Hand-over note after the visit to a supplier of teaching kits for schools and colleges

They want an AI robot car kit: a small battery car that carries a computer and a camera and drives itself by what it sees. They expect to sell 3,000 a year. It is a middle-priced product. The computer takes much of the money, so the rest must be plain.

**Given parts**
- Computer: Jetson Nano 2GB with heat sink, no fan. Board 100 x 79 mm, M2.5 holes on 86 x 58 mm, 5 V, up to 10 W. Its sockets, along one long side, must stay within reach.
- Camera: board 25 x 24 mm, M2 holes on 21 x 12.5 mm, 160 degree lens, 15-way ribbon.
- Their course software sends motor commands over I2C to address 0x60.
- Their chargers give 12.6 V through a 5.5 x 2.1 mm barrel plug.

**Targets**
- At most 180 mm long, 150 mm wide and 140 mm high, in any camera position.
- At most 800 g ready to run.
- Turns round within a 250 mm wide lane.
- At least 0.5 m/s on a level floor.
- Draws 18 W in use and lasts a 45-minute lesson. Cells can be replaced without soldering.
- Camera set by hand, without tools, anywhere from level to 30 degrees down. The lens stays at least 75 mm above the floor, and no part of the car shows in the picture when it looks level.
- Pupils will pick the car up by its camera: 20 N there must not bend it.
- Pupils build it with hand tools and no soldering.

It runs indoors on smooth, level floors, at 10 to 30 °C.

**Our side**
We make light sheet-metal goods. The tooling money covers only tools for palm-sized pieces, and nobody on the assembly bench is a specialist.

**Design reasoning**

## What a lesson asks of the car

I size the loads at the mass limit: 0.8 kg, or 7.8 N. The 12.6 V charger means three lithium cells in series at 4.2 V each. At 11.1 V nominal, 18 W is 1.6 A; at 9 V, nearly empty, it is 2.0 A. A 45-minute lesson takes 18 x 0.75 = 13.5 Wh, or 1.2 Ah from each cell.

## Turning in the lane and stacking the load

| Choice | Options | Outcome |
|---|---|---|
| Steering | Steered front axle | 100 mm wheelbase at 30 degrees of lock gives a 173 mm radius, a circle of about 350 mm: too wide |
| | Four driven wheels | Two more gearmotors and wheels, about 100 g, and tyres that scrub in every turn |
| | **Two driven wheels and balls** | Turns on the spot |
| Cells | Inside the body | A 60 mm wide holder between the gearmotors' screws makes the car 148 mm wide, with 2 mm left for tolerances and motor leads |
| | On top, computer below | Easy to change, but they cover a 10 W heat sink that has no fan |
| | **Between body and computer** | Heat sink and sockets stay open |
| Body | One moulding | Needs a tool for a piece far larger than a palm |
| | Flat plates on posts | Each gearmotor needs its own bracket |
| | **Folded box** | Its side walls carry the gearmotors |

The box is 131 x 95 x 34 mm. Its deck is 51 mm above the floor. The power board stands on 4 mm posts, with the cell holder on it, 21.5 mm high. Posts of 25 mm carry the computer 3.5 mm above the holder. The computer's sockets start about 83 mm up, clear of the 65 mm wheels.

## Keeping both tyres on the floor

One ball at the tail would carry the car, but in hard braking the nose would drop onto the box's edge. So there is a ball at each end, 35 mm ahead of the axle and 81 mm behind it.

Four rigid contacts rarely all touch. The cells and box are centred 22 to 23 mm behind the axle, so the tail ball carries load and the front one should clear. Two 0.5 mm shims between the tail castor and the bottom plate leave the front ball 1.0 mm off the floor when it is pushed up against its seat, and both ends use the same mouldings. Stretched tyres raise the gap a little.

## Drive

The tail ball takes at most 23/81 of 7.8 N, or 2.2 N. It bears on a dry seat at 45 degrees. With friction of 0.3 it drags 0.3 x 1.41 x 2.2 = 0.9 N; rolling tyres add about 0.2 N. Each wheel needs 1.1 / 2 x 0.0325 = 0.018 N m.

A 1:48 TT gearmotor gives 0.02 N m running, 0.08 N m stalled and 240 rpm free. On 65 mm wheels that is 0.82 m/s free. At a quarter of stall torque about three quarters remains, 0.61 m/s. A 45 mm wheel needs less torque, 0.012 N m, but would still give only 0.48 m/s and miss the target.

Turning on the spot, the ball's drag acts 81 mm from the axle against tyres 118 mm apart: 0.9 x 81 / 118 x 0.0325 = 0.02 N m a wheel. Tyre scrub comes on top, so a turn briefly takes more than the running torque, but far less than the stall torque.

The wheel overhangs the gearmotor's face by 13 mm. With half the weight on it, the nylon shaft sees 3.9 x 13 = 51 N mm, under 6 MPa across its 3.7 mm flats.

## A camera that people will grab

The camera tilts about a line 99 mm above the floor and 3 mm ahead of the box. A folded upright carries it. Two ears on the upright hold two ears on the camera carrier, and a thumb screw on each side is both pivot and brake. A servo would add cost and wiring for a setting made by hand.

A 20 N pull on the lens acts at most 78 mm from the foot's screws, with the camera tilted up, and gives 1,560 N mm. The weakest section is the foot across its screw holes, 34.6 x 1.5 mm: 1,560 / 13 = 120 MPa. Yield for 5052-H32 is about 190 MPa.

## Pieces and how they are made

| Piece | Material | Process | What it asks of the shape |
|---|---|---|---|
| Box | 5052-H32, 1.5 mm | Turret punch, fold, anodise | Open corners with relief holes; ten drawn, tapped collars replace loose nuts |
| Bottom plate, upright, carrier | 5052-H32, 1.5 mm | Laser; the last two folded; all anodised | Bends of 1.5 mm inside radius; pivot holes drilled after folding |
| Camera spacer | Acrylic, 2 mm | Laser | Flat |
| Thumb screws | Brass C360, nickel-plated | Turned | Made in one chucking |
| Wheel hubs | ABS | Injection moulded | Two slides form the tyre's well |
| Tyres | Natural rubber | Moulded | Two slides form the crown |
| Castor cups and seats | Acetal | Injection moulded | Two-plate moulds, no slides |
| Castor shims | PET, 0.5 mm | Laser | Flat |
| Power board | FR4, four layers | Etched, placed, soldered | Narrower at the tail |

At 3,000 a year the sheet parts need no dies of their own. Each mould makes 6,000 palm-sized pieces a year.

## Supply, bought parts and leads

We buy the gearmotors, 12 mm steel balls, cell holder, switch, sockets, display, posts and screws. Each cell has a 5 A fuse, and the protection trips at 5 A, the holder's rating. Step-down converters give 5.07 V for the computer and 6 V for the motors, 3 A each. The bridges hold a stalled motor to 1.3 A. A PCA9685 at 0x60 takes the software's commands.

A six-wire lead joins computer and power board. Two of its wires share the computer's 2 A, on pins good for 3 A. The camera ribbon loops over the upright and drops behind it to the computer. The motor leads rise through an opening in the deck to keyed plugs.

## Build and repair

1. Gearmotors go into the box from below, then the upright and short posts go on the deck.
2. The power board and the motor leads arrive soldered: a board maker must do this, as our bench has no specialist. The board is screwed down, the motor leads are plugged in and the cells inserted.
3. The balls are caged on the bottom plate, and four M3 screws close the box.
4. Computer, camera head and wheels follow, then ribbon and lead.

The same four screws open the box for repairs. The wheels pull off to reach the motor screws.

## Check against the brief

| Target | Verdict |
|---|---|
| 180 x 150 x 140 mm | Met: 161 x 133 x 125, lens at its highest |
| 800 g | 660 g estimated; to be weighed |
| 250 mm lane | Met: the tail corners sweep 201 mm |
| 0.5 m/s | 0.61 calculated; to be tested |
| 18 W, 12.6 V charger | Met: 2.0 A at 9 V against 5 A; a 5.5 x 2.1 mm socket takes the charger's plug |
| 45 minutes | To be tested, with cells of 1.5 Ah or more |
| Cells without soldering | Met, but the computer must come off first |
| Tilt, level to 30 degrees down | Range met: 69 up to 65 down; the finger force on the thumb screws and the ribbon's bending at the ends are to be tested |
| Lens 75 mm up | Met: 80 mm under the lens's lower edge at 30 degrees down |
| Car out of the picture | Met: the lens leads the body by 28 mm and sees 80 degrees to each side |
| 20 N at the camera | Upright met, 120 MPa against 190; deck, thumb screws and the bought lens holder are to be tested |
| Computer sockets within reach | Met |
| Software address | Met: 0x60; whether the software's commands suit a PCA9685 must be asked of the buyer |
| Hand tools, no soldering | Met; the force to press on a wheel is to be tested |
| 30 °C at full load | To be tested |
| Middle price | Not costed; to be worked out before release |

Trade-offs that I accept:
- With no suspension, a step higher than the front gap, about 1 mm, under the front ball lifts the tyres. The tail castor's cup clears the floor by only 2.7 mm.
- The motors have no encoders, so straight running must be trimmed in software.
- There is no stop button; the main switch cuts the drives.

Still open: the six-wire lead's plug has no key at the computer. It stays on there, and the lead is parted at its keyed end, but pupils fit it in the build. Turned round, it puts 5 V on the computer's I2C pins. The header needs a keyed guide for it before the kit is sold.

design.py (build123d, millimetres) builds the pieces and their assembly, and ends with product, the parts list, where each made piece names the folder of its shop programs. Its other words: bodies: what moves as one, the first standing still; joins: how the copies of a body hold; joints: a tree, each at 0 in the pose drawn; holds_by: the pair that keeps a setting, or hand, or load; rolls: how it runs on the floor; cables: drawn only; order: each copy with the way it comes from, and how far; show: about six seconds of the product at work; slack: loose by nature, but captive; along: threaded on before the wire is fixed; yearly: how many are made in a year; spec: the ratings, loads, sizes and flows of such a product; drives: what moves each axis. Part 1 of 2:

FILE: design.py
"""Two-wheel camera robot. +x is its left, +y its tail; z = 0 is the floor."""
import math

from build123d import *


# Sheet and screws
T = 1.5  # all green sheet
BEND_R = 1.5
OUT_R = BEND_R + T
CLEAR_M2, CLEAR_M25, CLEAR_M3 = 2.2, 2.7, 3.4
DECK_COLLAR, FLANGE_COLLAR = (2.5, 1.1), (3, 1.3)  # drawn into the box and tapped: thread and height
EDGE_BREAK = 0.3

# Box and bottom plate
BOX_W, BOX_L, BOX_H = 95, 131, 34
BOX_FRONT = -42
BOX_REAR = BOX_FRONT + BOX_L
BOX_MID = BOX_FRONT + BOX_L / 2
CLEARANCE = 15.5  # floor to bottom plate
BOX_Z = CLEARANCE + T
DECK_Z = BOX_Z + BOX_H
END_W = 86  # end walls
SIDE_L = 124  # side walls
RELIEF_D, RELIEF_AT = 2, (43.2, 61.5)  # at the deck's corners, from its middle
RELIEFS = [(side * RELIEF_AT[0], BOX_MID + end * RELIEF_AT[1]) for side in (-1, 1) for end in (-1, 1)]
SIDE_SHORT = 0.4  # the plate seats on the flanges, clear of the side walls
FLANGE = 15.5  # folded under each end wall
PLATE_PROUD, PLATE_R = 0.5, 2
PLATE_SCREW_X, PLATE_SCREW_IN = 33, 10
PLATE_SCREWS = [(x, y) for y in (BOX_FRONT + PLATE_SCREW_IN, BOX_REAR - PLATE_SCREW_IN) for x in (-PLATE_SCREW_X, PLATE_SCREW_X)]
ANTENNAS, ANTENNA_D = [(-39, 81), (39, 81)], 6.5  # for SMA bulkheads, left empty
OPENING_Y, OPENING = 62, (30, 12, 3)  # in the deck, for the motor plugs

# Gearmotor: TT pattern, with its 5.4 shaft, 3.7 flats and M3 holes 17.5 apart
GEAR_L, GEAR_W, GEAR_T, GEAR_NOSE = 37.5, 22.5, 18.8, 11.2
COLLAR_END, CAP_END, STRAP_END = -37.5, -50.5, -53
COLLAR_T, CAN_D, CAN_T = 17.4, 20.2, 15.1
SHAFT_D, SHAFT_FLAT, SHAFT_OUT = 5.4, 3.7, 9
MOTOR_SCREW_Y, MOTOR_SCREW_PITCH = 20.5, 17.5
PEG_Y, HOOK_Y = 11, 34.5
SHAFT_HOLE, PEG_HOLE, HOOK_HOLE = 8, 4.5, 6  # in the side walls
MOTOR_TAB = (-49, 6, -17.9)
MOTOR_X = BOX_W / 2 - T

# Wheel
WHEEL_D, WHEEL_W, TRACK, WHEEL_TURN = 65, 15, 118, 26
AXLE_Y, AXLE_Z = 0.5, WHEEL_D / 2
RIM_D, WELL_D, RIM_LIP, RIM_BORE = 54, 50, 1.5, 45.4  # the well holds the tyre's bead
DISH_D = 46.6
WEB_TOP, WEB_T, HUB_FILLET = 4.4, 3, 0.8
CAP_D, CAP_TOP, CAP_HOLE = 14, 6, 3.2
SPOKE_HOLES, SPOKE_PCD, SPOKE_HOLE = 8, 30.6, (9.4, 7.4)
BOSS_D, BOSS_END = 9.4, -10.5
SHAFT_END = MOTOR_X + SHAFT_OUT - TRACK / 2
BORE_PLAY = 0.1  # a side, between the ribs
RIB_GRIP, RIB_R, RIB_PITCH = 0.15, 0.5, 2.4  # the shaft crushes each rib by RIB_GRIP
TYRE_STRETCH = 1  # the bead is moulded so much smaller than the well
SHOULDER_D, CROWN_W = 61.6, 5
LUGS, LUG_DEPTH, LUG_GAP, LUG_POCKET = 30, 0.9, 1.6, 2.8
TREAD_GROOVE, GROOVE_PITCH = 0.5, 2.6
DRAFT = math.tan(math.radians(1))

# Castor, about the middle of its ball
BALL_D, BALL_PLAY = 12, 0.25
CUP_D, CUP_TOP, CUP_MOUTH, CUP_LIP_D = 15.4, 7.3, -3.3, 11.8
CASTOR_PITCH, CASTOR_EAR_D, CASTOR_PILOT = 17, 4.8, 1.8
CASTOR_TURN = 45  # between ears and windows
WINDOW_W, WINDOW_Z = 2.8, 2.6  # open to the cup's top
SEAT_T, SEAT_RIBS = 1.2, 4  # two ribs lie on the robot's centre line and two across it, so that the ball doesn't steer
SHIM_T, SHIMS = 0.5, 2  # under the tail only: they set the front ball clear of the floor, so that both tyres bear
CASTOR_IN = 7.5
CASTOR_Y = (BOX_FRONT + CASTOR_IN, BOX_REAR - CASTOR_IN)
CASTOR_SCREWS = [(x, y) for y in CASTOR_Y for x in (-CASTOR_PITCH / 2, CASTOR_PITCH / 2)]
CASTOR_HEAD_ROOM, CLEAR_TAPPING = 5, 2.4

# Camera upright
UPRIGHT_Y, FOOT_W, FOOT_L, FOOT_R = -39, 40, 19, 3
FOOT_SCREWS = [(-12, -26), (12, -26)]
NECK_W, TAPER_FROM, TAPER_TO, TAPER_R = 28.5, 6, 37, 83
PIVOT_Y, PIVOT_Z, EAR_H = -45, 99, 10
EAR_X = NECK_W / 2 + BEND_R  # inside its ears
PIVOT_HOLE = 3.1

# Camera head, about its pivot, looking along -y
TILT, TILT_RANGE = 11, (-80, 54)  # down from level as drawn; from there, until the head meets the upright
CAM_W, CAM_H, CAM_R, CAM_MID = 25, 24, 1, 3.5
CARRIER_BACK, CARRIER_EAR_H = -5.3, 8
CARRIER_X = CAM_W / 2 + OUT_R  # outside its ears: 0.25 a side clear of the upright's, which the thumb screws spring shut
SPACER_T, CAM_BOARD_T = 2, 1.6
CAM_BACK = CARRIER_BACK - T - SPACER_T
CAM_FRONT = CAM_BACK - CAM_BOARD_T
CAM_HOLES = [(x, z) for z in (-6.2, 6.3) for x in (-10.5, 10.5)]
LENS_D, LENS_FRONT = 14, -25.5
LENS_LUGS, LENS_LUG_H, LENS_SCREW_D = 18, 3, 1.6
LENS_SCREW_L, LENS_SCREW_HEAD, LENS_HEAD_ROOM = 5, (3.2, 1.3), 4  # the heads stand behind the camera's board, in two holes of the spacer
THUMB_D, THUMB_H, THUMB_SHOULDER, THUMB_RELIEF, THUMB_L = 5, 5, (3, 0.6), (1.8, 1.1), 5
THUMB_M, THUMB_PITCH, THUMB_CHAMFER = 2.5, 0.45, 0.3
KNURL_TEETH, KNURL_DEPTH = 20, 0.2
RIBBON_W, RIBBON_WAYS, RIBBON_T = 16, 15, 0.3  # FFC at 1 mm pitch
RIBBON_Y, RIBBON_SEAT, STIFFENER_H = CAM_FRONT - 0.8, 11, 7.5
RIBBON_LOOP = [(-10.6, 20), (-4, 23.9), (8.2, 16), (9.8, 3)]  # its arch, which goes with the head

# Power board
PCB_T, PCB_W, PCB_FRONT, PCB_R = 1.6, 79, -33, 1.5
POWER_REAR, TAIL_W, TAIL_REAR = 72.5, 62, 84.5
SHORT_POST, LONG_POST, POST_AF = 4, 25, 4.5
POST_STUD, SHORT_THREAD, LONG_THREAD = 5, 3.3, 7
BOARD_SCREW_L, SPRING_WASHER_T = 5, 0.6
POWER_Z = DECK_Z + SHORT_POST
POWER_TOP = POWER_Z + PCB_T
POWER_HOLES = [(x, y) for y in (-12, 76) for x in (-27.5, 27.5)]
CELL_D, CELL_L, CELL_Z = 18.4, 65, 11.3
HOLDER_L, HOLDER_W, HOLDER_H, HOLDER_PINS, HOLDER_PIN_HOLE = 75.4, 60, 21.5, 72, 1.6  # one moulding with three bays
HOLDER_Y, HOLDER_RIB, BAY_W, CELL_PITCH = 22.8, 0.8, 18.9, 19.7  # an 18650, 18.6 at most, drops into its bay, and the two leaves grip its ends
CELL_Y = [HOLDER_Y + k * CELL_PITCH for k in (-1, 0, 1)]
CELL_WAYS = (1, -1, 1)  # where each plus pole points, along x
LABEL_AT, LABEL_D = (-15, 9), 15  # on the holder's front: across, and above the board
SWITCH_TRAVEL, LEVER = 4, (4, 4, 3.5)  # the lever's reach, width and height
SWITCH_AT, SWITCH_BODY, SWITCH_PITCH, SWITCH_PIN_HOLE = (36.4, 59.6), (6.8, 12.7, 6.8), 4.7, 1.4
PIN_PITCH, PIN_W, PIN_HOLE = 2.54, 0.64, 1
HEADER_BASE, HEADER_PIN, PLUG_H = 2.5, 8.5, 14
CONTACT_GRIP = 0.04  # by which a socket's contacts squeeze what is plugged in
LEAD_AT = (19, 81.2)
LEAD_WAYS = [((1.5 - column) * PIN_PITCH, row * PIN_PITCH / 2) for column in range(4) for row in (-1, 1)]  # 1 to 6 as on the computer's header
LEAD_KEY = LEAD_WAYS[6]  # no pin here, and the plug's way is stopped: turned round, the plug stands on pin 2 and doesn't go on
LEAD_PINS = [way for way in LEAD_WAYS if way != LEAD_KEY]
OLED_AT, OLED = (-4, 72), (38, 12)
OLED_PINS = [(17.3, (1.5 - k) * PIN_PITCH) for k in range(4)]  # GND, VCC, SCL, SDA of the 0.91 inch module, from +y, with its glass up
MOTOR_SOCKETS = [(10, OPENING_Y), (-10, OPENING_Y)]  # JST PH, on the underside; their joints lie open between holder and display
PH_PINS, PH_PIN_HOLE, PH_SOCKET_H, PH_PLUG_H = [(-1, 0), (1, 0)], 0.75, 6, 8

# Charging socket, for a 5.5 x 2.1 barrel plug that enters from the right
DC_SOCKET_PIN = 2.0  # centre pin
DC_SOCKET_MOUTH = 6.4  # opening for the plug
DC_SOCKET_WIDE = 9  # body width
DC_SOCKET_HIGH = 11  # height of the front block
DC_SOCKET_BLOCK = 3.5  # length of the front block
DC_SOCKET_LEN = 14.5  # body length
DC_SOCKET_FRONT = 13.7  # from the origin to the front face
DC_SOCKET_AXIS = 6.5  # the plug's axis above the board
DC_SOCKET_DEEP = 9.5  # depth that the plug enters
DC_SOCKET_SLEEVE = 6  # from the origin forward to the sleeve's terminal
DC_SOCKET_SIDE = [4.7, 3]  # the switch's terminal: sideways, forward
DC_SOCKET_TAB = [2.4, 0.4, 3.5]  # terminals: width, thickness, length below the board
JACK_AT, JACK_SLOT = (-26.5, 66), (3, 1)
JACK_TABS = [(0, 0, 90), (-DC_SOCKET_SLEEVE, 0, 90), (-DC_SOCKET_SIDE[1], -DC_SOCKET_SIDE[0], 0)]  # centre pin, sleeve, switch: x, y and turn

# Computer
COMPUTER_L = 100
COMPUTER_Z = POWER_TOP + LONG_POST
COMPUTER_TOP = COMPUTER_Z + PCB_T
COMPUTER_HOLES = [(x, y) for y in (-29, 57) for x in (-35.5, 22.5)]  # Jetson Nano pattern, 86 x 58
PORT_X = 40.3
PORT_Y = {"usb c": -27, "hdmi": -9.7, "usb": 9, "double usb": 25.2, "ethernet": 43.3, "micro usb": 57.7}
USB_PLUG, USB_SHELL_W = (12, 4.5), 13.4  # USB type A
USB_Z, LAMP_Y = 3.7, 5.4
MODULE_Y, MODULE_Z, MODULE_T, MODULE_X = 14.5, 5.4, 1.2, (-38.5, 6.5)
LATCH_X, LATCH_Y = -8.4, 36
MODULE_POSTS = [(-35.3, MODULE_Y + side * 31.8) for side in (-1, 1)]
SINK_X, SINK_L, SINK_Z, SINK_W, SINK_H = -18.2, 58, 9.3, 38.6, 17.3
GPIO_AT = (17.2, 57)  # between pins 1 and 2
CSI_AT, CSI_H, CSI_SEAT = (-4, -30), 5.5, 1

UP = (Align.CENTER, Align.CENTER, Align.MIN)
DOWN = (Align.CENTER, Align.CENTER, Align.MAX)
CUT = Mode.SUBTRACT


def block(xs, ys, zs, mode=Mode.ADD):
    """A box between two values on each axis."""
    spans = (xs, ys, zs)
    with Locations(tuple(sum(span) / 2 for span in spans)):
        Box(*(abs(b - a) for a, b in spans), mode=mode)


def about(middle, size):
    return middle - size / 2, middle + size / 2


def outline(plane, points):
    with BuildSketch(plane) as sketch:
        with BuildLine():
            Polyline(*points, close=True)
        make_face()
    return sketch.sketch


# Chassis

def side_wall_holes():
    """(behind the axle, above it, diameter): shaft, peg, strap hook and the two screws of a gearmotor."""
    screws = [(MOTOR_SCREW_Y, side * MOTOR_SCREW_PITCH / 2, CLEAR_M3) for side in (-1, 1)]
    return [(0, 0, SHAFT_HOLE), (PEG_Y, 0, PEG_HOLE), (HOOK_Y, 0, HOOK_HOLE), *screws]


def make_box():
    with BuildPart() as box:
        with BuildSketch(Plane.XZ.offset(-BOX_MID)):  # deck and side walls
            RectangleRounded(BOX_W, 2 * BOX_H, OUT_R)
            RectangleRounded(BOX_W - 2 * T, 2 * (BOX_H - T), BEND_R, mode=CUT)
            with Locations((0, SIDE_SHORT)):
                Rectangle(BOX_W, BOX_H, align=(Align.CENTER, Align.MIN), mode=Mode.INTERSECT)
        extrude(amount=SIDE_L / 2, both=True)
        with BuildSketch(Plane.YZ):  # end walls and their flanges
            with Locations((BOX_MID, BOX_H / 2)):
                RectangleRounded(BOX_L, BOX_H, OUT_R)
                RectangleRounded(BOX_L - 2 * T, BOX_H - 2 * T, BEND_R, mode=CUT)
            with Locations((BOX_MID, 0)):
                Rectangle(BOX_L - 2 * FLANGE, BOX_H, mode=CUT)
        extrude(amount=END_W / 2, both=True)
        with BuildSketch(Plane.XY.offset(BOX_H)):
            with Locations(*ANTENNAS):
                Circle(ANTENNA_D / 2)
            with Locations(*RELIEFS):
                Circle(RELIEF_D / 2)
            with Locations((0, OPENING_Y)):
                RectangleRounded(*OPENING)
        extrude(amount=-T, mode=CUT)
        with BuildSketch():
            with Locations(*CASTOR_SCREWS):
                Circle(CASTOR_HEAD_ROOM / 2)
        extrude(amount=T, mode=CUT)
        for (d, high), places, z, inward in ((DECK_COLLAR, POWER_HOLES + FOOT_SCREWS, BOX_H, DOWN), (FLANGE_COLLAR, PLATE_SCREWS, 0, UP)):
            with Locations(*[(x, y, z) for x, y in places]):
                Cylinder((d + T) / 2, T + high, align=inward)
                Cylinder(d / 2, T + high, align=inward, mode=CUT)
        with BuildSketch(Plane.YZ):
            for y, z, d in side_wall_holes():
                with Locations((AXLE_Y + y, AXLE_Z - BOX_Z + z)):
                    Circle(d / 2)
        extrude(amount=BOX_W, both=True, mode=CUT)
    return box.part


def make_bottom_plate():
    with BuildPart() as plate:
        with BuildSketch():
            with Locations((0, BOX_MID)):
                RectangleRounded(BOX_W + 2 * PLATE_PROUD, BOX_L + 2 * PLATE_PROUD, PLATE_R)
            with Locations(*PLATE_SCREWS):
                Circle(CLEAR_M3 / 2, mode=CUT)
            with Locations(*CASTOR_SCREWS):
                Circle(CLEAR_TAPPING / 2, mode=CUT)
        extrude(amount=T)
    return plate.part


def ear_edge(r, way):
    """What deburring takes off both faces of an ear's round end."""
    with BuildPart() as edge:
        for face in (-T / 2, T / 2):
            corner = [(r - EDGE_BREAK, face), (r, face), (r, face - math.copysign(EDGE_BREAK, face))]
            revolve(outline(Plane.XZ, corner), Axis.Z, way * 180)
    return edge.part


def ears(half_inside, back, way, height, pivot):
    """Two ears folded from a plate whose outer face is at y = back, toward way, and rounded about pivot (y, z). Their broken edges lead them into each other."""
    y, z = pivot
    reach = abs(y - back) + height / 2
    with BuildPart() as pair:
        with BuildSketch(Plane.XY.offset(z)):
            with Locations((0, back + way * reach)):
                RectangleRounded(2 * (half_inside + T), 2 * reach, OUT_R)
                RectangleRounded(2 * half_inside, 2 * (reach - T), BEND_R, mode=CUT)
        extrude(amount=height / 2, both=True)
        with BuildSketch(Plane.YZ):
            with Locations(pivot):
                Circle(height / 2)
            with Locations(((y + back) / 2, z)):
                Rectangle(abs(y - back), height)
        extrude(amount=half_inside + T, both=True, mode=Mode.INTERSECT)
        for side in (-1, 1):
            with Locations(Location((side * (half_inside + T / 2), y, z), (0, 90, 0))):
                add(ear_edge(height / 2, way), mode=CUT)
    return pair.part


def make_camera_upright():
    pivot_z = PIVOT_Z - DECK_Z
    top = pivot_z + EAR_H / 2
    with BuildPart() as upright:
        with BuildSketch(Plane.YZ):  # foot and post
            with Locations((UPRIGHT_Y, 0)):
                RectangleRounded(2 * FOOT_L, 2 * top, OUT_R, align=Align.MIN)
            with Locations((UPRIGHT_Y + T, T)):
                RectangleRounded(2 * FOOT_L, 2 * top, BEND_R, align=Align.MIN, mode=CUT)
            with Locations((UPRIGHT_Y, 0)):
                Rectangle(FOOT_L, top, align=Align.MIN, mode=Mode.INTERSECT)
        extrude(amount=FOOT_W / 2, both=True)
        with BuildSketch(Plane.XZ):  # the waist
            with BuildLine():
                RadiusArc((FOOT_W / 2, TAPER_FROM), (NECK_W / 2, TAPER_TO), TAPER_R)
                Polyline((NECK_W / 2, TAPER_TO), (NECK_W / 2, top), (FOOT_W / 2, top), (FOOT_W / 2, TAPER_FROM))
            make_face()
            mirror(about=Plane.YZ)
        extrude(amount=-UPRIGHT_Y, mode=CUT)
        fillet(upright.edges().filter_by(Axis.Z).group_by(Axis.Y)[-1], FOOT_R)
        add(ears(EAR_X, UPRIGHT_Y + T, -1, EAR_H, (PIVOT_Y, pivot_z)))
        with Locations(*FOOT_SCREWS):
            Cylinder(CLEAR_M25 / 2, T, align=UP, mode=CUT)
        with Locations((0, PIVOT_Y, pivot_z)):
            Cylinder(PIVOT_HOLE / 2, FOOT_W, rotation=(0, 90, 0), mode=CUT)
    return upright.part


# Camera head

def camera_face(y):
    """The outline and holes that camera, spacer and carrier share; it faces forward."""
    with BuildSketch(Plane.XZ.offset(-y)) as face:
        with Locations((0, CAM_MID)):
            RectangleRounded(CAM_W, CAM_H, CAM_R)
        with Locations(*CAM_HOLES):
            Circle(CLEAR_M2 / 2, mode=CUT)
    return face.sketch


def lens_screw_holes(diameter):
    with Locations(Plane.XZ), GridLocations(LENS_LUGS, 0, 2, 1):
        Cylinder(diameter / 2, -2 * CAM_FRONT, mode=CUT)


def make_camera_carrier():
    with BuildPart() as carrier:
        extrude(camera_face(CARRIER_BACK), amount=T)
        add(ears(CARRIER_X - T, CARRIER_BACK - T, 1, CARRIER_EAR_H, (0, 0)))
        Cylinder(THUMB_M / 2, 2 * CARRIER_X, rotation=(0, 90, 0), mode=CUT)  # tapped for the thumb screws
    return carrier.part


def make_camera_spacer():
    with BuildPart() as spacer:
        extrude(camera_face(CARRIER_BACK - T), amount=SPACER_T)
        lens_screw_holes(LENS_HEAD_ROOM)
    return spacer.part


def make_thumb_screw():
    (shoulder_d, shoulder_l), (relief_d, relief_l) = THUMB_SHOULDER, THUMB_RELIEF
    with BuildPart() as screw:
        Cylinder(THUMB_D / 2, THUMB_H, align=UP)
        chamfer(screw.edges().group_by(Axis.Z)[-1], THUMB_CHAMFER)
        with BuildSketch():  # straight knurl
            with PolarLocations(THUMB_D / 2, KNURL_TEETH):
                RegularPolygon(KNURL_DEPTH, 4)
        extrude(amount=THUMB_H, mode=CUT)
        Cylinder(shoulder_d / 2, shoulder_l, align=DOWN)  # the pivot
        Cylinder(relief_d / 2, THUMB_L, align=DOWN)
        with Locations((0, 0, -THUMB_L)):
            Cylinder(THUMB_M / 2, THUMB_L - shoulder_l - relief_l, align=UP)
        chamfer(screw.edges().group_by(Axis.Z)[0], THUMB_CHAMFER)
    return screw.part


def make_camera_board():
    with BuildPart() as board:
        extrude(camera_face(CAM_BACK), amount=CAM_BOARD_T)
        lens_screw_holes(LENS_SCREW_D)
        block(about(0, 22), (CAM_FRONT, CAM_FRONT - 2.6), (13.4, 14.6))  # the socket's latch
        with Locations(*[(side * x, CAM_FRONT - 0.3, z) for side in (-1, 1) for x, z in ((8.6, 3.4), (10.8, 3.4), (8.6, -3.4), (10.8, -3.4))]):
            Box(1.4, 0.6, 0.8)  # chip capacitors
        block(about(0, RIBBON_W), about(RIBBON_Y, RIBBON_T - CONTACT_GRIP), (RIBBON_SEAT, 15), CUT)
    return board.part


def make_camera_socket():
    with BuildPart() as socket:
        block(about(0, 20.6), (CAM_FRONT, CAM_FRONT - 2.5), (9.4, 13.4))
        block(about(0, RIBBON_W), about(RIBBON_Y, RIBBON_T - CONTACT_GRIP), (RIBBON_SEAT, 15), CUT)
        for side in (-1, 1):
            block((side * 8.3, side * 10.3), (CAM_FRONT - 2.1, CAM_FRONT - 2.5), (9.4, 11.8), CUT)  # where the latch's hooks run
        with Locations((0, CAM_FRONT - 0.5, 8.7)):
            with GridLocations(1, 0, RIBBON_WAYS, 1):
                Box(0.4, 1, 1.4)  # solder tails
    return socket.part


def make_lens_barrel():
    face = Plane.XZ.offset(-CAM_FRONT)
    long, r = CAM_FRONT - LENS_FRONT, LENS_D / 2
    with BuildPart(face) as lens:
        Box(LENS_D, LENS_D, 3.4, align=UP)  # M12 holder
        fillet(lens.edges().filter_by(Axis.Y), 0.8)
        with BuildSketch(face):
            SlotCenterToCenter(LENS_LUGS, 4)
        extrude(amount=LENS_LUG_H)
        with GridLocations(LENS_LUGS, 0, 2, 1):
            Cylinder(LENS_SCREW_D / 2, LENS_LUG_H, align=UP, mode=CUT)
        revolve(outline(Plane.XY, [(radius, CAM_FRONT - ahead) for radius, ahead in (
            (0, 0), (r, 0), (r, 6.4), (6, 6.4), (6, 7), (6.6, 7), (6.6, long - 4.4), (r, long - 4),
            (r, long - 0.5), (r - 0.5, long), (5.6, long), (5, long - 0.6), (0, long - 0.6))]), Axis.Y)
    return lens.part


def make_lens_screw():
    """It goes through the board from behind, and its end shows in a lug of the lens holder."""
    return pan_screw(LENS_SCREW_D, LENS_SCREW_L, *LENS_SCREW_HEAD)


def make_lens_glass():
    with BuildPart() as glass:
        with BuildSketch():
            with BuildLine():
                Polyline((0, LENS_FRONT - 0.7), (0, LENS_FRONT + 0.6), (4.4, LENS_FRONT + 0.6))
                TangentArc((0, LENS_FRONT - 0.7), (4.4, LENS_FRONT + 0.6), tangent=(1, 0))
            make_face()
        revolve(axis=Axis.Y)
    return glass.part


def make_ribbon_end():
    with BuildPart() as end:
        Box(RIBBON_W, RIBBON_T, STIFFENER_H, align=UP)
    return end.part


def make_ribbon():
    start = (RIBBON_Y, RIBBON_SEAT + STIFFENER_H)
    ribs = [((k - RIBBON_WAYS) / 2, RIBBON_T / 2 if k % 2 else RIBBON_T / 4) for k in range(2 * RIBBON_WAYS + 1)]  # over and between the conductors
    face = [(-RIBBON_W / 2, RIBBON_T / 4), *ribs, (RIBBON_W / 2, RIBBON_T / 4)]
    with BuildPart() as ribbon:
        with BuildLine(Plane.YZ) as arch:
            at, way = start, (0, 1)
            for to in RIBBON_LOOP:
                at, way = to, TangentArc(at, to, tangent=way) % 1
        sweep(outline(Plane((0, *start)), face + [(x, -y) for x, y in reversed(face)]), path=arch.line)
    return ribbon.part


# Wheel, about the middle of its tyre; +z is outboard

def hub_section():
    half, rim, well, bore, boss = WHEEL_W / 2, RIM_D / 2, WELL_D / 2, RIM_BORE / 2, BOSS_D / 2
    under = WEB_TOP - WEB_T
    return outline(Plane.XZ, [
        (0, CAP_TOP), (CAP_D / 2 - 0.8, CAP_TOP), (CAP_D / 2, WEB_TOP), (bore - 0.8, WEB_TOP), (DISH_D / 2, half),
        (rim - 0.1, half), (rim, half - RIM_LIP), (well, half - RIM_LIP - 0.1), (well, RIM_LIP - half + 0.1), (rim, RIM_LIP - half),
        (rim, -half), (bore, -half), (bore - 0.2, under), (boss, under), (boss - 0.25, BOSS_END), (0, BOSS_END)])


def shaft_section(z, play=0):
    with BuildSketch(Plane.XY.offset(z)) as section:
        Circle(SHAFT_D / 2 + play)
        Rectangle(SHAFT_FLAT + 2 * play, 2 * SHAFT_D, mode=Mode.INTERSECT)
    return section.sketch


def crush_ribs():
    """Two on each flat of the bore, which carry the torque, and one on each round."""
    beyond = 2 * (RIB_R - RIB_GRIP)
    with BuildSketch(Plane.XY.offset(BOSS_END)) as ribs:
        with GridLocations(SHAFT_FLAT + beyond, RIB_PITCH, 2, 2):
            RegularPolygon(RIB_R, 4)
        with GridLocations(0, SHAFT_D + beyond, 1, 2):
            RegularPolygon(RIB_R, 4)
    return ribs.sketch


def spoke_hole():
    with BuildPart() as hole:
        for z, grow in ((WEB_TOP - WEB_T, 0), (WEB_TOP, 2 * DRAFT * WEB_T)):
            with BuildSketch(Plane.XY.offset(z)):
                Ellipse(SPOKE_HOLE[0] / 2 + grow, SPOKE_HOLE[1] / 2 + grow)
        loft()
    return hole.part


def make_wheel_hub():
    with BuildPart() as hub:
        revolve(hub_section(), Axis.Z)
        fillet(hub.edges().group_by(Axis.Z)[-1], HUB_FILLET)
        for z in (WEB_TOP, WEB_TOP - WEB_T):
            fillet(hub.edges().filter_by(GeomType.CIRCLE).filter_by_position(Axis.Z, z - 0.01, z + 0.01), HUB_FILLET)
        with PolarLocations(SPOKE_PCD / 2, SPOKE_HOLES):
            add(spoke_hole(), mode=CUT)
        extrude(shaft_section(BOSS_END, BORE_PLAY), amount=SHAFT_END - BOSS_END, mode=CUT)  # the shaft's end is its stop
        extrude(crush_ribs(), amount=SHAFT_END - BOSS_END)
        with Locations((0, 0, BOSS_END)):
            Cone(SHAFT_D / 2 + 0.3, SHAFT_FLAT / 2 - 0.2, 1, align=UP, mode=CUT)  # lead-in
        with Locations((0, 0, SHAFT_END + RIM_LIP)):
            Cone(CAP_HOLE / 2 - 0.15, CAP_HOLE / 2, CAP_TOP - SHAFT_END - RIM_LIP, align=UP, mode=CUT)
    return hub.part


def tread_cutter(side):
    """The gap between two shoulder lugs, and the pocket in the next lug."""
    r, half = WHEEL_D / 2, WHEEL_W / 2
    with BuildPart() as cutter:
        for turn, wide, start in ((0, LUG_GAP, GROOVE_PITCH - 1), (180 / LUGS, LUG_POCKET, GROOVE_PITCH + 1.4)):
            floor = r - LUG_DEPTH
            section = [(floor, start), (floor - 0.1, GROOVE_PITCH + 2), (SHOULDER_D / 2 - 0.4, half), (r + 1, half), (r + 1, start)]
            extrude(outline(Plane.XZ.rotated((0, 0, turn)), [(x, side * z) for x, z in section]), amount=wide / 2, both=True)
    return cutter.part


def make_tyre():
    r, half, shoulder = WHEEL_D / 2, WHEEL_W / 2, SHOULDER_D / 2
    rim, bead = RIM_D / 2, (WELL_D - TYRE_STRETCH) / 2
    with BuildPart() as tyre:
        with BuildSketch(Plane.XZ):
            with BuildLine():
                Polyline((r, CROWN_W / 2), (r, 0), (bead, 0), (bead, half - RIM_LIP - 0.1), (rim, half - RIM_LIP), (rim, half), (shoulder - 0.4, half))
                ThreePointArc((shoulder - 0.4, half), (shoulder + 0.6, half - 0.5), (r - 0.5, half - 1.5))
                TangentArc((r, CROWN_W / 2), (r - 0.5, half - 1.5), tangent=(0, 1))
            make_face()
            mirror(about=Plane.XZ)
            with Locations((r, -GROOVE_PITCH), (r, 0), (r, GROOVE_PITCH)):
                Rectangle(2 * TREAD_GROOVE, TREAD_GROOVE, mode=CUT)
        revolve(axis=Axis.Z)
        for side, stagger in ((1, 0), (-1, 180 / LUGS)):
            cutter = tread_cutter(side)
            with PolarLocations(0, LUGS, stagger):
                add(cutter, mode=CUT)
    return tyre.part


# Castor: its windows lie on x, its ears CASTOR_TURN from there

def castor_plan(z, less=0):
    r, ear, reach = CUP_D / 2 - less, CASTOR_EAR_D / 2 - less, CASTOR_PITCH / 2
    c = (r - ear) / reach
    s = math.sqrt(1 - c * c)
    with BuildSketch(Plane.XY.offset(z).rotated((0, 0, CASTOR_TURN))) as plan:
        with BuildLine():
            for way in (1, -1):
                at = lambda x, y: (way * x, way * y)
                ThreePointArc(at(reach + ear * c, -ear * s), at(reach + ear, 0), at(reach + ear * c, ear * s))
                Line(at(reach + ear * c, ear * s), at(r * c, r * s))
                ThreePointArc(at(r * c, r * s), at(0, r), at(-r * c, r * s))
                Line(at(-r * c, r * s), at(-reach - ear * c, ear * s))
        make_face()
    return plan.sketch


def castor_windows():
    half, lean = WINDOW_W / 2, 3 * DRAFT * (CUP_TOP - WINDOW_Z)
    return outline(Plane.YZ, [(-half, WINDOW_Z), (half, WINDOW_Z), (half + lean, CUP_TOP), (-half - lean, CUP_TOP)])


def make_castor_cup():
    inside, lean = BALL_D / 2 + BALL_PLAY, DRAFT * CUP_TOP
    with BuildPart() as cup:
        loft([castor_plan(0, lean), castor_plan(CUP_TOP)])
        with BuildSketch(Plane.XZ):
            with BuildLine():
                Polyline((CUP_D / 2 - lean, 0), (0, 0), (0, CUP_MOUTH), (CUP_LIP_D / 2, CUP_MOUTH))
                ThreePointArc((CUP_LIP_D / 2, CUP_MOUTH), (CUP_D / 2 - 0.6, CUP_MOUTH / 2), (CUP_D / 2 - lean, 0))
            make_face()
        revolve(axis=Axis.Z)
        Sphere(inside, mode=CUT)  # the mouth is narrower than the ball
        Cone(inside, inside + lean, CUP_TOP, align=UP, mode=CUT)
        with PolarLocations(CASTOR_PITCH / 2, 2, CASTOR_TURN):
            Cylinder(CASTOR_PILOT / 2, CUP_TOP, align=UP, mode=CUT)
        extrude(castor_windows(), amount=CUP_D, both=True, mode=CUT)
    return cup.part


def make_castor_seat():
    touch = BALL_D / 2 * math.sqrt(2) + 0.02  # the ribs bear on the ball at 45 degrees
    spigot, ring = BALL_D / 2 + BALL_PLAY, 2.4
    with BuildPart() as seat:
        extrude(castor_plan(CUP_TOP), amount=SEAT_T)
        revolve(outline(Plane.XZ, [(spigot, CUP_TOP), (spigot - 0.1, CUP_TOP - ring + 0.4), (spigot - 0.4, CUP_TOP - ring),
                                   (spigot - 1.2, CUP_TOP - ring), (spigot - 1.3, CUP_TOP)]), Axis.Z)
        gap = [(-WINDOW_W / 2, CUP_TOP), (WINDOW_W / 2, CUP_TOP), (WINDOW_W / 2 + 0.1, CUP_TOP - ring), (-WINDOW_W / 2 - 0.1, CUP_TOP - ring)]
        extrude(outline(Plane.YZ, gap), amount=CUP_D, both=True, mode=CUT)  # behind the windows
        rib = [(touch - CUP_TOP, CUP_TOP), (4.8, touch - 4.8), (spigot - 0.5, touch - 4.8), (spigot - 0.4, CUP_TOP)]
        for k in range(SEAT_RIBS):
            extrude(outline(Plane.XZ.rotated((0, 0, CASTOR_TURN + k * 360 / SEAT_RIBS)), rib), amount=0.5, both=True)
        with PolarLocations(CASTOR_PITCH / 2, 2, CASTOR_TURN):
            Hole(CLEAR_TAPPING / 2)
    return seat.part


def make_castor_shim():
    with BuildPart() as shim:
        extrude(castor_plan(0), amount=SHIM_T)
        with PolarLocations(CASTOR_PITCH / 2, 2, CASTOR_TURN):
            Hole(CLEAR_TAPPING / 2)
    return shim.part


def make_castor_ball():
    with BuildPart() as ball:
        Sphere(BALL_D / 2)
    return ball.part


# Gearmotor: the face that lies on the wall is z = 0, the shaft is the z axis, the can lies toward -x

def flatted(x, diameter, thick):
    with BuildSketch(Plane.YZ.offset(x)) as section:
        with Locations((0, -GEAR_T / 2)):
            Circle(diameter / 2)
            Rectangle(diameter, thick, mode=Mode.INTERSECT)
    return section.sketch


def make_gear_case():
    tail = GEAR_NOSE - GEAR_L
    with BuildPart() as case:
        block((tail, GEAR_NOSE), about(0, GEAR_W), (-GEAR_T, 0))
        fillet(case.edges().filter_by(Axis.Z).group_by(Axis.X)[-1], 5)
        extrude(flatted(COLLAR_END, GEAR_W - 0.2, COLLAR_T), amount=tail - COLLAR_END)
        extrude(flatted(COLLAR_END, CAN_D, CAN_T), amount=tail - COLLAR_END, mode=CUT)
        block((GEAR_NOSE, GEAR_NOSE + 5.8), about(0, 5.4), about(-GEAR_T / 2, 3))  # front lug
        block(about(-HOOK_Y, 2.4), about(0, 3), (-1, 1.2))  # the strap's hooks
        block(about(-HOOK_Y, 2.4), about(0, 3), (1 - GEAR_T, -GEAR_T - 1.2))
        Cylinder(3.6, 0.8, align=UP)  # shaft bearing
        with Locations((-PEG_Y, 0)):
            Cylinder(2, 2, align=UP)  # locating peg
        with Locations((GEAR_NOSE + 3, 0), (-MOTOR_SCREW_Y, MOTOR_SCREW_PITCH / 2), (-MOTOR_SCREW_Y, -MOTOR_SCREW_PITCH / 2)):
            Cylinder(1.55, GEAR_T, align=DOWN, mode=CUT)
        with Locations((0, 0, 1.2 - GEAR_T)):
            Cylinder(SHAFT_D / 2 + 0.05, GEAR_T, align=UP, mode=CUT)
    return case.part


def make_motor_can():
    x, y, z = MOTOR_TAB
    with BuildPart() as can:
        extrude(flatted(CAP_END, CAN_D, CAN_T), amount=GEAR_NOSE - GEAR_L - CAP_END)
        extrude(flatted(STRAP_END + 0.6, 10, 9), amount=CAP_END - STRAP_END)  # rear bush
        for side in (-1, 1):
            block(about(x, 0.4), about(side * y, 2), (z, z + 2))  # solder tabs
    return can.part


def make_motor_strap():
    with BuildPart() as strap:
        block((STRAP_END, -HOOK_Y + 3.5), about(0, 7), about(-GEAR_T / 2, COLLAR_T + 1.2))
        block((STRAP_END + 0.6, 0), about(0, 8), about(-GEAR_T / 2, COLLAR_T), CUT)
        block(about(-HOOK_Y, 2.4), about(0, 3.2), (-2 * GEAR_T, 2), CUT)
    return strap.part


def make_output_shaft():
    with BuildPart() as shaft:
        with Locations((0, 0, 1.25 - GEAR_T)):
            Cylinder(SHAFT_D / 2, GEAR_T, align=UP)
        extrude(shaft_section(0), amount=SHAFT_OUT)
        chamfer(shaft.edges().group_by(Axis.Z)[-1], 0.3)
    return shaft.part


# Power board and what is soldered to it; the parts stand on z = 0

def moved(points, at):
    return [(at[0] + x, at[1] + y) for x, y in points]


SWITCH_PINS = [(0, k * SWITCH_PITCH) for k in (-1, 0, 1)]
POWER_OUTLINE = [(-PCB_W / 2, PCB_FRONT), (PCB_W / 2, PCB_FRONT), (PCB_W / 2, POWER_REAR), (TAIL_W / 2, POWER_REAR),
                 (TAIL_W / 2, TAIL_REAR), (-TAIL_W / 2, TAIL_REAR), (-TAIL_W / 2, POWER_REAR), (-PCB_W / 2, POWER_REAR)]


def make_power_board():
    holes = [(CLEAR_M25, POWER_HOLES + COMPUTER_HOLES),
             (HOLDER_PIN_HOLE, [(side * HOLDER_PINS / 2, y) for y in CELL_Y for side in (-1, 1)]),
             (SWITCH_PIN_HOLE, moved(SWITCH_PINS, SWITCH_AT)),
             (PIN_HOLE, moved(LEAD_PINS, LEAD_AT) + moved(OLED_PINS, OLED_AT)),
             (PH_PIN_HOLE, [pin for at in MOTOR_SOCKETS for pin in moved(PH_PINS, at)])]
    with BuildPart() as board:
        with BuildSketch() as plan:
            Polygon(*POWER_OUTLINE, align=None)
            fillet(plan.vertices(), PCB_R)
            for diameter, places in holes:
                with Locations(*places):
                    Circle(diameter / 2, mode=CUT)
            with Locations(JACK_AT), Locations(*[Location((x, y, 0), (0, 0, turn)) for x, y, turn in JACK_TABS]):
                SlotOverall(*JACK_SLOT, mode=CUT)
        extrude(amount=PCB_T)
    return board.part


def make_cell_holder():
    half, end = HOLDER_L / 2, HOLDER_L / 2 - 2.6
    scoop = [(end, HOLDER_H), (end - 0.6, 15.2), (27, 15.2), (23.4, 11.3), (13.6, 11.3), (11.8, 8.5)]
    wall = (HOLDER_W - 2 * CELL_PITCH - BAY_W) / 2
    with BuildPart() as holder:
        Box(HOLDER_L, HOLDER_W, HOLDER_H, align=UP)
        with GridLocations(0, (HOLDER_W - wall) / 3, 1, 4):
            Box(HOLDER_L + 2 * HOLDER_RIB, wall, HOLDER_H, align=UP)  # the walls run out as ribs
        with GridLocations(0, CELL_PITCH, 1, 3):
            Box(HOLDER_L + 2 * HOLDER_RIB, 8.4, HOLDER_H, align=UP)  # ribs behind the leaves
            block(about(0, 2 * end), about(0, BAY_W), (CELL_Z, HOLDER_H), CUT)
            with Locations((0, 0, CELL_Z)):
                Cylinder(BAY_W / 2, 2 * end, rotation=(0, 90, 0), mode=CUT)
            for side in (-1, 1):
                block((side * (end - 0.5), side * (half + 1)), about(0, 1.6), (0, 9), CUT)  # the terminal's way out
        for side in (-1, 1):  # the outer walls are cut down for the fingers
            extrude(outline(Plane.XZ.offset(side * HOLDER_W / 2), scoop + [(-x, z) for x, z in reversed(scoop)]), amount=BAY_W / 2, both=True, mode=CUT)
    return holder.part


def make_cell_contact():
    """A leaf that bears on the cell's end; the cell lies toward -x from its pin."""
    wall, cell = HOLDER_L / 2 - 2.6 - HOLDER_PINS / 2, CELL_L / 2 - HOLDER_PINS / 2 - 0.2
    leaf = [(wall, 8.4), (wall, 19), (wall - 0.9, 19), (cell, CELL_Z + 1), (cell, CELL_Z - 1), (cell + 0.3, CELL_Z - 1),
            (cell + 0.3, CELL_Z + 1), (wall - 0.7, 18.7), (wall - 0.3, 18.7), (wall - 0.3, 8.4)]
    with BuildPart() as contact:
        extrude(outline(Plane.XZ, leaf), amount=2.5, both=True)
        block((wall - 0.3, 0.15), about(0, 1.3), (8.4, 8.7))
        block(about(0, 0.3), about(0, 1.3), (-3, 8.7))
    return contact.part


def make_cell():
    with BuildPart() as cell:
        Cylinder(CELL_D / 2, CELL_L - 1.2, align=UP)
        chamfer(cell.edges().filter_by(GeomType.CIRCLE), 0.4)
        Cylinder(3.3, CELL_L, align=UP)
    return cell.part


def make_round_label():
    with BuildPart() as label:
        Cylinder(LABEL_D / 2, 0.1, align=UP)
    return label.part


def pins(places, width, low, high):
    with Locations(*[(x, y, low) for x, y in places]):
        Box(width, width, high - low, align=UP)


def make_switch_body():
    deep, long, high = SWITCH_BODY
    with BuildPart() as body:
        Box(*SWITCH_BODY, align=UP)
        block((0, deep), about(0, LEVER[1] + SWITCH_TRAVEL), about(high / 2 + 0.6, LEVER[2] + 0.1), CUT)
        block((deep / 2 - 1, deep / 2 - 0.5), (long / 2, long / 2 + 5), (0, 2))  # the frame's lug
        pins(SWITCH_PINS, 0.8, -3, 0)
    return body.part


def make_switch_lever():
    with BuildPart() as lever:
        block((0.05, SWITCH_BODY[0] / 2 + LEVER[0]), about(SWITCH_TRAVEL / 2, LEVER[1]), about(SWITCH_BODY[2] / 2 + 0.6, LEVER[2]))
    return lever.part


def make_dc_socket_body():
    back = DC_SOCKET_LEN - DC_SOCKET_FRONT
    with BuildPart() as body:
        with Locations((0, DC_SOCKET_BLOCK / 2 - DC_SOCKET_FRONT, DC_SOCKET_HIGH / 2)):
            Box(DC_SOCKET_WIDE, DC_SOCKET_BLOCK, DC_SOCKET_HIGH)
        with Locations((0, back, DC_SOCKET_AXIS / 2)):
            Box(DC_SOCKET_WIDE, DC_SOCKET_LEN - 1, DC_SOCKET_AXIS, align=(Align.CENTER, Align.MAX, Align.CENTER))
        with Locations(Location((0, back, DC_SOCKET_AXIS), (90, 0, 0))):
            Cylinder(0.9 * (DC_SOCKET_HIGH - DC_SOCKET_AXIS), DC_SOCKET_LEN - 1, align=(Align.CENTER, Align.CENTER, Align.MIN))  # round back
        with Locations(Location((0, -DC_SOCKET_FRONT, DC_SOCKET_AXIS), (90, 0, 0))):
            Cylinder(DC_SOCKET_MOUTH / 2, DC_SOCKET_DEEP, align=(Align.CENTER, Align.CENTER, Align.MAX), mode=Mode.SUBTRACT)
        side, ahead = DC_SOCKET_SIDE
        with Locations((side, -ahead, 0)):
            Box(2 * DC_SOCKET_TAB[1], DC_SOCKET_TAB[0], 2 * DC_SOCKET_TAB[2], mode=Mode.SUBTRACT)  # room for the switch's terminal
    return body.part


def make_dc_socket_metal():
    wide, thick, long = DC_SOCKET_TAB
    side, ahead = DC_SOCKET_SIDE
    with BuildPart() as metal:
        with Locations(Location((0, DC_SOCKET_DEEP - DC_SOCKET_FRONT, DC_SOCKET_AXIS), (90, 0, 0))):
            Cylinder(DC_SOCKET_PIN / 2, DC_SOCKET_DEEP - 1, align=(Align.CENTER, Align.CENTER, Align.MIN))
            fillet(metal.edges().group_by(Axis.Y)[0], 0.3 * DC_SOCKET_PIN)
        with Locations((0, 0, -long / 2), (0, -DC_SOCKET_SLEEVE, -long / 2)):
            Box(wide, thick, long)
        with Locations((side, -ahead, 0)):
            Box(thick, wide, 2 * long)
    return metal.part


def make_lead_header():
    with BuildPart() as header:
        Box(len(LEAD_WAYS) / 2 * PIN_PITCH, 2 * PIN_PITCH, HEADER_BASE, align=UP)
        pins(LEAD_PINS, PIN_W, -3, HEADER_PIN)
    return header.part


def plug_housing(columns, rows):
    """A push-on housing for 0.64 square pins at 2.54."""
    with BuildPart() as housing:
        Box(columns * PIN_PITCH, rows * PIN_PITCH, PLUG_H, align=UP)
        with GridLocations(PIN_PITCH, PIN_PITCH, columns, rows):
            Box(PIN_W - CONTACT_GRIP, PIN_W - CONTACT_GRIP, HEADER_PIN - HEADER_BASE + 0.5, align=UP, mode=CUT)
        with Locations((0, 0, PLUG_H)):
            with GridLocations(PIN_PITCH, PIN_PITCH, columns, rows):
                Box(1.8, 1.8, 3, align=DOWN, mode=CUT)
        with Locations(*[(0, side * rows * PIN_PITCH / 2, 4) for side in (-1, 1)]):
            with GridLocations(PIN_PITCH, 0, columns, 1):
                Box(1.4, 0.8, 3, mode=CUT)  # latch windows
    return housing.part


def make_lead_plug():
    with BuildPart() as plug:
        add(plug_housing(4, 2))
        pins([LEAD_KEY], 2, 0, PLUG_H)  # the stopper
    return plug.part


def make_gpio_plug():
    return plug_housing(3, 2)


def make_display():
    long, wide = OLED
    with BuildPart() as display:
        block(about(0, long), about(0, wide), (HEADER_BASE, HEADER_BASE + 1.2))
        block(about(-1, 30), about(0, 11.5), (HEADER_BASE + 1.2, HEADER_BASE + 2.6))  # glass
        block(about(OLED_PINS[0][0], PIN_PITCH), about(0, 4 * PIN_PITCH), (0, HEADER_BASE))
        block(about(-16, 4), about(0, 10), (0, HEADER_BASE))  # foam tape
        pins(OLED_PINS, PIN_W, -3, HEADER_BASE + 2)
    return display.part


def make_motor_socket():
    with BuildPart() as socket:
        block(about(0, 5.9), (-1.7, 2.8), (0, PH_SOCKET_H))
        block(about(0, 4.9 - CONTACT_GRIP), (-1.2, 2.3), (1.5, PH_SOCKET_H), CUT)
        block(about(0, 1.2), (-2, 0), (2.5, PH_SOCKET_H), CUT)  # keyway
        pins(PH_PINS, 0.5, -3, 0)
    return socket.part


def make_motor_plug():
    with BuildPart() as plug:
        block(about(0, 4.9), (-1.2, 2.3), (1.5, PH_SOCKET_H))
        block(about(0, 5.8), (-1.7, 2.8), (PH_SOCKET_H + 0.2, PH_PLUG_H))
        block(about(0, 1), (-1.7, 2.3), (3, PH_PLUG_H))  # key
    return plug.part


# Computer: z = 0 is the top of its carrier board

def make_carrier_board():
    x, y = GPIO_AT
    with BuildPart() as board:
        with BuildSketch():
            with Locations((0, PCB_FRONT + COMPUTER_L / 2)):
                RectangleRounded(PCB_W, COMPUTER_L, PCB_R)
            with Locations(*COMPUTER_HOLES):
                Circle(CLEAR_M25 / 2, mode=CUT)
        extrude(amount=-PCB_T)
        block((x + PIN_PITCH / 2, x - 19.5 * PIN_PITCH), about(y, 2 * PIN_PITCH), (0, HEADER_BASE))  # 40-pin header
        block(about(CSI_AT[0], 22), about(CSI_AT[1], 4), (0, CSI_H))  # camera socket
        block(about(CSI_AT[0], RIBBON_W), about(CSI_AT[1], RIBBON_T - CONTACT_GRIP), (CSI_SEAT, CSI_H), CUT)
        block((12.5, 18), (2, 7.5), (0, 8.4))  # bulk capacitor
        block((13, 18.5), (37, 47), (0, 3))  # fan header
        for at, size in (((14, -22), (4, 4, 1)), ((20, -12), (5, 5, 1)), ((-22, 25), (9, 9, 1))):
            with Locations(at):
                Box(*size, align=UP)  # chips
    return board.part


def make_module_socket():
    edge = MODULE_X[1]
    with BuildPart() as socket:
        block((edge - 2, edge + 4), about(MODULE_Y, 74), (0, 9.2))
        for side in (-1, 1):
            block((edge - 21, edge), about(MODULE_Y + side * LATCH_Y, 2), (3, 8))  # latch arms
            block((edge - 6, edge), about(MODULE_Y + side * LATCH_Y, 2), (0, 9.2))
        block((edge - 3, edge), about(MODULE_Y, 69.6), (MODULE_Z, MODULE_Z + MODULE_T), CUT)
        block((edge + 3.6, edge + 4), about(MODULE_Y, 67), (0, 7.2), CUT)
        with Locations(*[(edge + 4, MODULE_Y + side * 35.4, z) for side in (-1, 1) for z in (2.2, 5, 7.8)]):
            Box(3, 2, 1.8, mode=CUT)  # cored pockets at its ends
    return socket.part


def make_computer_contacts():
    """The pins of the 40-pin header and the module socket's contact tails, every second one."""
    x, y = GPIO_AT
    with BuildPart() as contacts:
        with Locations((x - 9.5 * PIN_PITCH, y, HEADER_BASE)):
            with GridLocations(PIN_PITCH, PIN_PITCH, 20, 2):
                Box(PIN_W, PIN_W, HEADER_PIN - HEADER_BASE, align=UP)
        with Locations((MODULE_X[1] + 3.75, MODULE_Y, 0)):
            with GridLocations(0, 1, 1, 66):
                Box(0.3, 0.3, 7, align=UP)
    return contacts.part


def make_module_latch():
    with BuildPart() as latch:
        block((-4, 4), about(0, 2), (0, 0.3))
        block((-4, 4), (0.7, 1), (0, 3))
        block((-9, 4), about(0, 2), (2.7, 3))
        block((-9, -6.1), about(0, 2), (2.7, 8.4))
    return latch.part


def make_small_parts():
    """Chip capacitors beside the USB-C socket, and the legs of the ports under the board."""
    with BuildPart() as parts:
        with Locations((29, -27), (21, -22.5), (29.5, -20.5)):
            with GridLocations(2.2, 2.6, 3, 2):
                Box(0.9, 1.7, 0.9, align=UP)
        for port in ("usb", "double usb", "ethernet"):
            with Locations((PORT_X - 9, PORT_Y[port], -PCB_T)):
                with GridLocations(5, 2.5, 2, 4):
                    Box(0.5, 0.5, 1.4, align=DOWN)
    return parts.part


def make_computer_module():
    with BuildPart() as module:
        block(MODULE_X, about(MODULE_Y, 69.6), (MODULE_Z, MODULE_Z + MODULE_T))
        block(about(SINK_X, 23), about(MODULE_Y, 23), (MODULE_Z + MODULE_T, SINK_Z))  # processor and thermal pad
        for side in (-1, 1):
            block(about(SINK_X, 15), about(MODULE_Y + side * 20, 10), (MODULE_Z + MODULE_T, SINK_Z - 1.5))  # memory
        block((MODULE_X[0], MODULE_X[0] + 14), about(MODULE_Y, 14), (MODULE_Z - 1.6, MODULE_Z))  # microSD socket
        block((MODULE_X[0], MODULE_X[0] + 13), about(MODULE_Y, 11 - CONTACT_GRIP), (MODULE_Z - 1.2, MODULE_Z - 0.4), CUT)
        with Locations(*MODULE_POSTS):
            Hole(CLEAR_M25 / 2)
    return module.part


def make_module_post():
    with BuildPart() as post:
        Cylinder(2.2, MODULE_Z, align=UP)
        Cylinder(1.25, MODULE_Z + MODULE_T, align=UP)
        with Locations((0, 0, MODULE_Z + MODULE_T)):
            Cylinder(2.2, 0.9, align=UP)  # its screw's head
    return post.part


def make_memory_card():
    with BuildPart() as card:
        block((MODULE_X[0] - 2, MODULE_X[0] + 13), about(MODULE_Y, 11), (MODULE_Z - 1.2, MODULE_Z - 0.4))
    return card.part

def make_heat_sink():
    half, base, fin = SINK_W / 2, 3.8, 1.1
    fins = [(0, 0, SINK_H), (4.6, 6, SINK_H), (8.6, 11.8, SINK_H), (12.6, 16.2, 11.6), (16.2, half - fin / 2, 8.1)]  # root, tip, height
    with BuildPart() as sink:
        with BuildSketch(Plane.XZ):
            Rectangle(half, base, align=Align.MIN)
            for root, tip, high in fins:
                Polygon((root - fin / 2, base), (root + fin / 2, base), (tip + fin / 2, high), (tip - fin / 2, high), align=None)
            with Locations((half, SINK_H)):
                Rectangle(half - fins[2][1], fin, align=Align.MAX)
            mirror(about=Plane.YZ)
        extrude(amount=SINK_L / 2, both=True)
        with Locations((0, 0, SINK_H)):
            with GridLocations(32, 32, 2, 2):  # for a 40 mm fan
                Hole(CLEAR_M25 / 2, 2 * fin)
    return sink.part


# Port shells: the mouth is at x = 0 and faces +x

def finger_slot(plane):
    """The slit that frees a tapered spring finger, whose root is toward the mouth."""
    return outline(plane, [(-1.3, 1.4), (-7.4, 1.1), (-7.4, -1.1), (-1.3, -1.4), (-1.3, -0.95), (-6.9, -0.6), (-6.9, 0.6), (-1.3, 0.95)])


def make_usb_c_socket():
    with BuildPart() as shell:
        for size, deep, mode in (((9, 3.2), 7.5, Mode.ADD), ((8.4, 2.6), 6.2, CUT)):
            with BuildSketch(Plane.YZ):
                with Locations((0, 1.6)):
                    RectangleRounded(*size, size[1] / 2 - 0.2)
            extrude(amount=-deep, mode=mode)
        with Locations((-4.2, 0, 0)), GridLocations(4.2, 9.1, 2, 2):
            Box(1.2, 0.4, 1.6, align=UP)  # the shell's legs
    return shell.part


def keyed_mouth(wide, narrow, low, knee, high):
    return outline(Plane.YZ, [(-narrow / 2, low), (narrow / 2, low), (wide / 2, knee), (wide / 2, high), (-wide / 2, high), (-wide / 2, knee)])


def make_hdmi_socket():
    with BuildPart() as shell:
        extrude(keyed_mouth(14.8, 10.8, 0.6, 2.6, 6.2), amount=-11)
        block((-11, -2), about(0, 14.8), (0, 6.2))
        fillet(shell.edges().filter_by(Axis.X).group_by(Axis.Z)[-1], 0.7)
        extrude(keyed_mouth(14, 10.4, 1.1, 2.8, 5.7), amount=-8, mode=CUT)
        for y in (-3.5, 3.5):
            extrude(finger_slot(Plane((0, y, 6.2))), amount=0.25, both=True, mode=CUT)
    return shell.part


def make_micro_usb_socket():
    with BuildPart() as shell:
        extrude(keyed_mouth(7.5, 5.8, 0, 1, 2.6), amount=-5.5)
        extrude(keyed_mouth(6.9, 5.5, 0.3, 1.1, 2.3), amount=-4, mode=CUT)
    return shell.part


def usb_shell(deep, high, levels):
    half = USB_SHELL_W / 2
    with BuildPart() as shell:
        block((-deep, 0), (-half, half), (0, high))
        fillet(shell.edges().filter_by(Axis.X).group_by(Axis.Z)[-1], 0.6)
        block((-0.3, 0), about(0, USB_PLUG[0] - 1), (high, high + 0.5))  # flared lips
        block((-0.3, 0), about(0, USB_SHELL_W + 1), (1.5, high - 1))
        for side in (-1, 1):
            extrude(finger_slot(Plane((0, side * 3, high))), amount=0.35, both=True, mode=CUT)
        for z in levels:
            block((-9, 0), about(0, USB_PLUG[0]), about(z, USB_PLUG[1] - CONTACT_GRIP), CUT)
            for side in (-1, 1):
                extrude(finger_slot(Plane.XZ.shift_origin((0, 0, z)).offset(side * half)), amount=0.35, both=True, mode=CUT)
    return shell.part


def make_usb_socket():
    return usb_shell(15, 6.8, [USB_Z])


def make_double_usb_socket():
    deep = 17
    with BuildPart() as shell:
        add(usb_shell(deep, 15.5, [USB_Z, USB_Z + 8.6]))
        block((-deep, 3 - deep), about(0, USB_SHELL_W + 0.6), (2, 10))  # the back cover's tabs
        for side in (-1, 1):
            with BuildSketch(Plane.XZ.offset(side * USB_SHELL_W / 2)):  # dimples and a window that hold the insert
                with Locations((-11.3, 12.5)):
                    Circle(0.8)
                with Locations((-8, 8.5)):
                    SlotOverall(4.6, 1.8)
                with Locations((-2.2, 10)):
                    SlotOverall(2, 0.9)
            extrude(amount=0.35, both=True, mode=CUT)
    return shell.part


def make_ethernet_socket():
    with BuildPart() as shell:
        block((-21, 0), about(0, 15.8), (0, 13.5))
        block((-16, 0), about(0, 12.4), (4.2, 11.4), CUT)
        block((-16, 0), about(0, 6.2), (0.8, 4.2), CUT)
        for side in (-1, 1):
            block((-0.4, 0), about(side * LAMP_Y, 3), (1.2, 3.6), CUT)
    return shell.part


def make_ethernet_lamp():
    with BuildPart() as lamp:
        block((-0.4, 0), about(0, 3), (1.2, 3.6))
    return lamp.part


def make_port_inserts():
    with BuildPart() as inserts:
        tongues = [("usb c", -6.2, 6.7, 1.6, 0.7), ("hdmi", -8, 11, 3.8, 1.3), ("micro usb", -4, 5, 1.6, 0.6), ("usb", -9, 11, USB_Z + 1, 1.8),
                   ("double usb", -9, 11, USB_Z + 1, 1.8), ("double usb", -9, 11, USB_Z + 9.6, 1.8)]
        for port, root, wide, z, thick in tongues:
            block((root, -1), about(PORT_Y[port], wide), about(z, thick))
        y = PORT_Y["ethernet"]
        block((-16, -0.3), about(y, 12.4), (4.2, 11.4))  # RJ45 liner
        block((-16, -0.3), about(y, 6.2), (0.8, 4.2))
        block((-14, 0), about(y, 11.8), (4.4, 11.1), CUT)
        block((-14, 0), about(y, 5.6), (1.1, 4.4), CUT)
    return inserts.part


def make_wifi_plug():
    with BuildPart() as plug:
        block((-9, 3), about(0, USB_PLUG[0]), about(0, USB_PLUG[1]))
        block((-9, 0), about(0, USB_PLUG[0] - 0.6), (0, USB_PLUG[1] / 2 - 0.3), CUT)
    return plug.part


def make_wifi_stick():
    with BuildPart() as stick:
        block((3, 10.8), about(0, 15), about(0, 7))
        fillet(stick.edges(), 0.9)
    return stick.part


# Fasteners

def cross_recess(top, span, deep):
    with Locations((0, 0, top)):
        for turn in (0, 90):
            Box(span, span / 5, deep, rotation=(0, 0, turn), align=DOWN, mode=CUT)


def pan_screw(d, length, head_d, head_h, point=0):
    with BuildPart() as screw:
        Cylinder(head_d / 2, head_h, align=UP)
        fillet(screw.edges().group_by(Axis.Z)[-1], 0.55 * head_h)
        Cylinder(d / 2, length - point, align=DOWN)
        if point:
            with Locations((0, 0, -length)):
                Cone(0.2, d / 2, point, align=UP)
        else:
            chamfer(screw.edges().group_by(Axis.Z)[0], 0.12 * d)
        cross_recess(head_h, 0.5 * head_d, 0.6 * head_h)
    return screw.part


def make_motor_screw():
    return pan_screw(3, 25, 5.6, 2.4)


def make_plate_screw():
    return pan_screw(3, 6, 5.6, 2.4)


def make_board_screw():
    with BuildPart() as screw:
        Cylinder(2.55, SPRING_WASHER_T, align=UP)  # captive, drawn flat
        with Locations((0, 0, SPRING_WASHER_T)):
            add(pan_screw(2.5, BOARD_SCREW_L, 4.5, 1.7))
    return screw.part


def make_post_screw():
    return pan_screw(2.5, 6, 4.5, 0.9)


def make_camera_screw():
    return pan_screw(2, 8, 3.6, 1.4)


def make_castor_screw():
    return pan_screw(2.2, 9.5, 4.2, 1.8, point=1.8)


def hexagon(flats, high):
    with BuildPart() as body:
        Cylinder(0.58 * flats, high, align=UP)
        chamfer(body.edges().filter_by(GeomType.CIRCLE), 0.07 * flats)
        with BuildSketch():
            RegularPolygon(flats / 2, 6, major_radius=False)
        extrude(amount=high, mode=Mode.INTERSECT)
    return body.part


def hex_nut(d, flats, high):
    with BuildPart() as nut:
        add(hexagon(flats, high))
        Hole(d / 2)
    return nut.part


def make_motor_nut():
    with BuildPart() as nut:
        add(hexagon(5.5, 2.4))
        with Locations((0, 0, 2.4)):
            Cone(2.6, 2.2, 1.6, align=UP)  # the nylon ring's collar
        Hole(1.5)
    return nut.part


def make_camera_nut():
    return hex_nut(2, 4, 1.6)


def make_short_standoff():
    with BuildPart() as standoff:
        add(hexagon(POST_AF, SHORT_POST))
        Cylinder(1.25, POST_STUD, align=DOWN)
        with Locations((0, 0, SHORT_POST)):
            Hole(1.25, SHORT_THREAD)
    return standoff.part


def make_long_standoff():
    with BuildPart() as standoff:
        add(hexagon(POST_AF, LONG_POST))
        with Locations((0, 0, LONG_POST), Location((0, 0, 0), (180, 0, 0))):
            Hole(1.25, LONG_THREAD)
    return standoff.part


# Places

FLIP = Rot(180, 0, 0)
SIDES = (1, -1)  # left, right
HEAD = Location((0, PIVOT_Y, PIVOT_Z), (TILT, 0, 0))
COMPUTER = Pos(0, 0, COMPUTER_TOP)
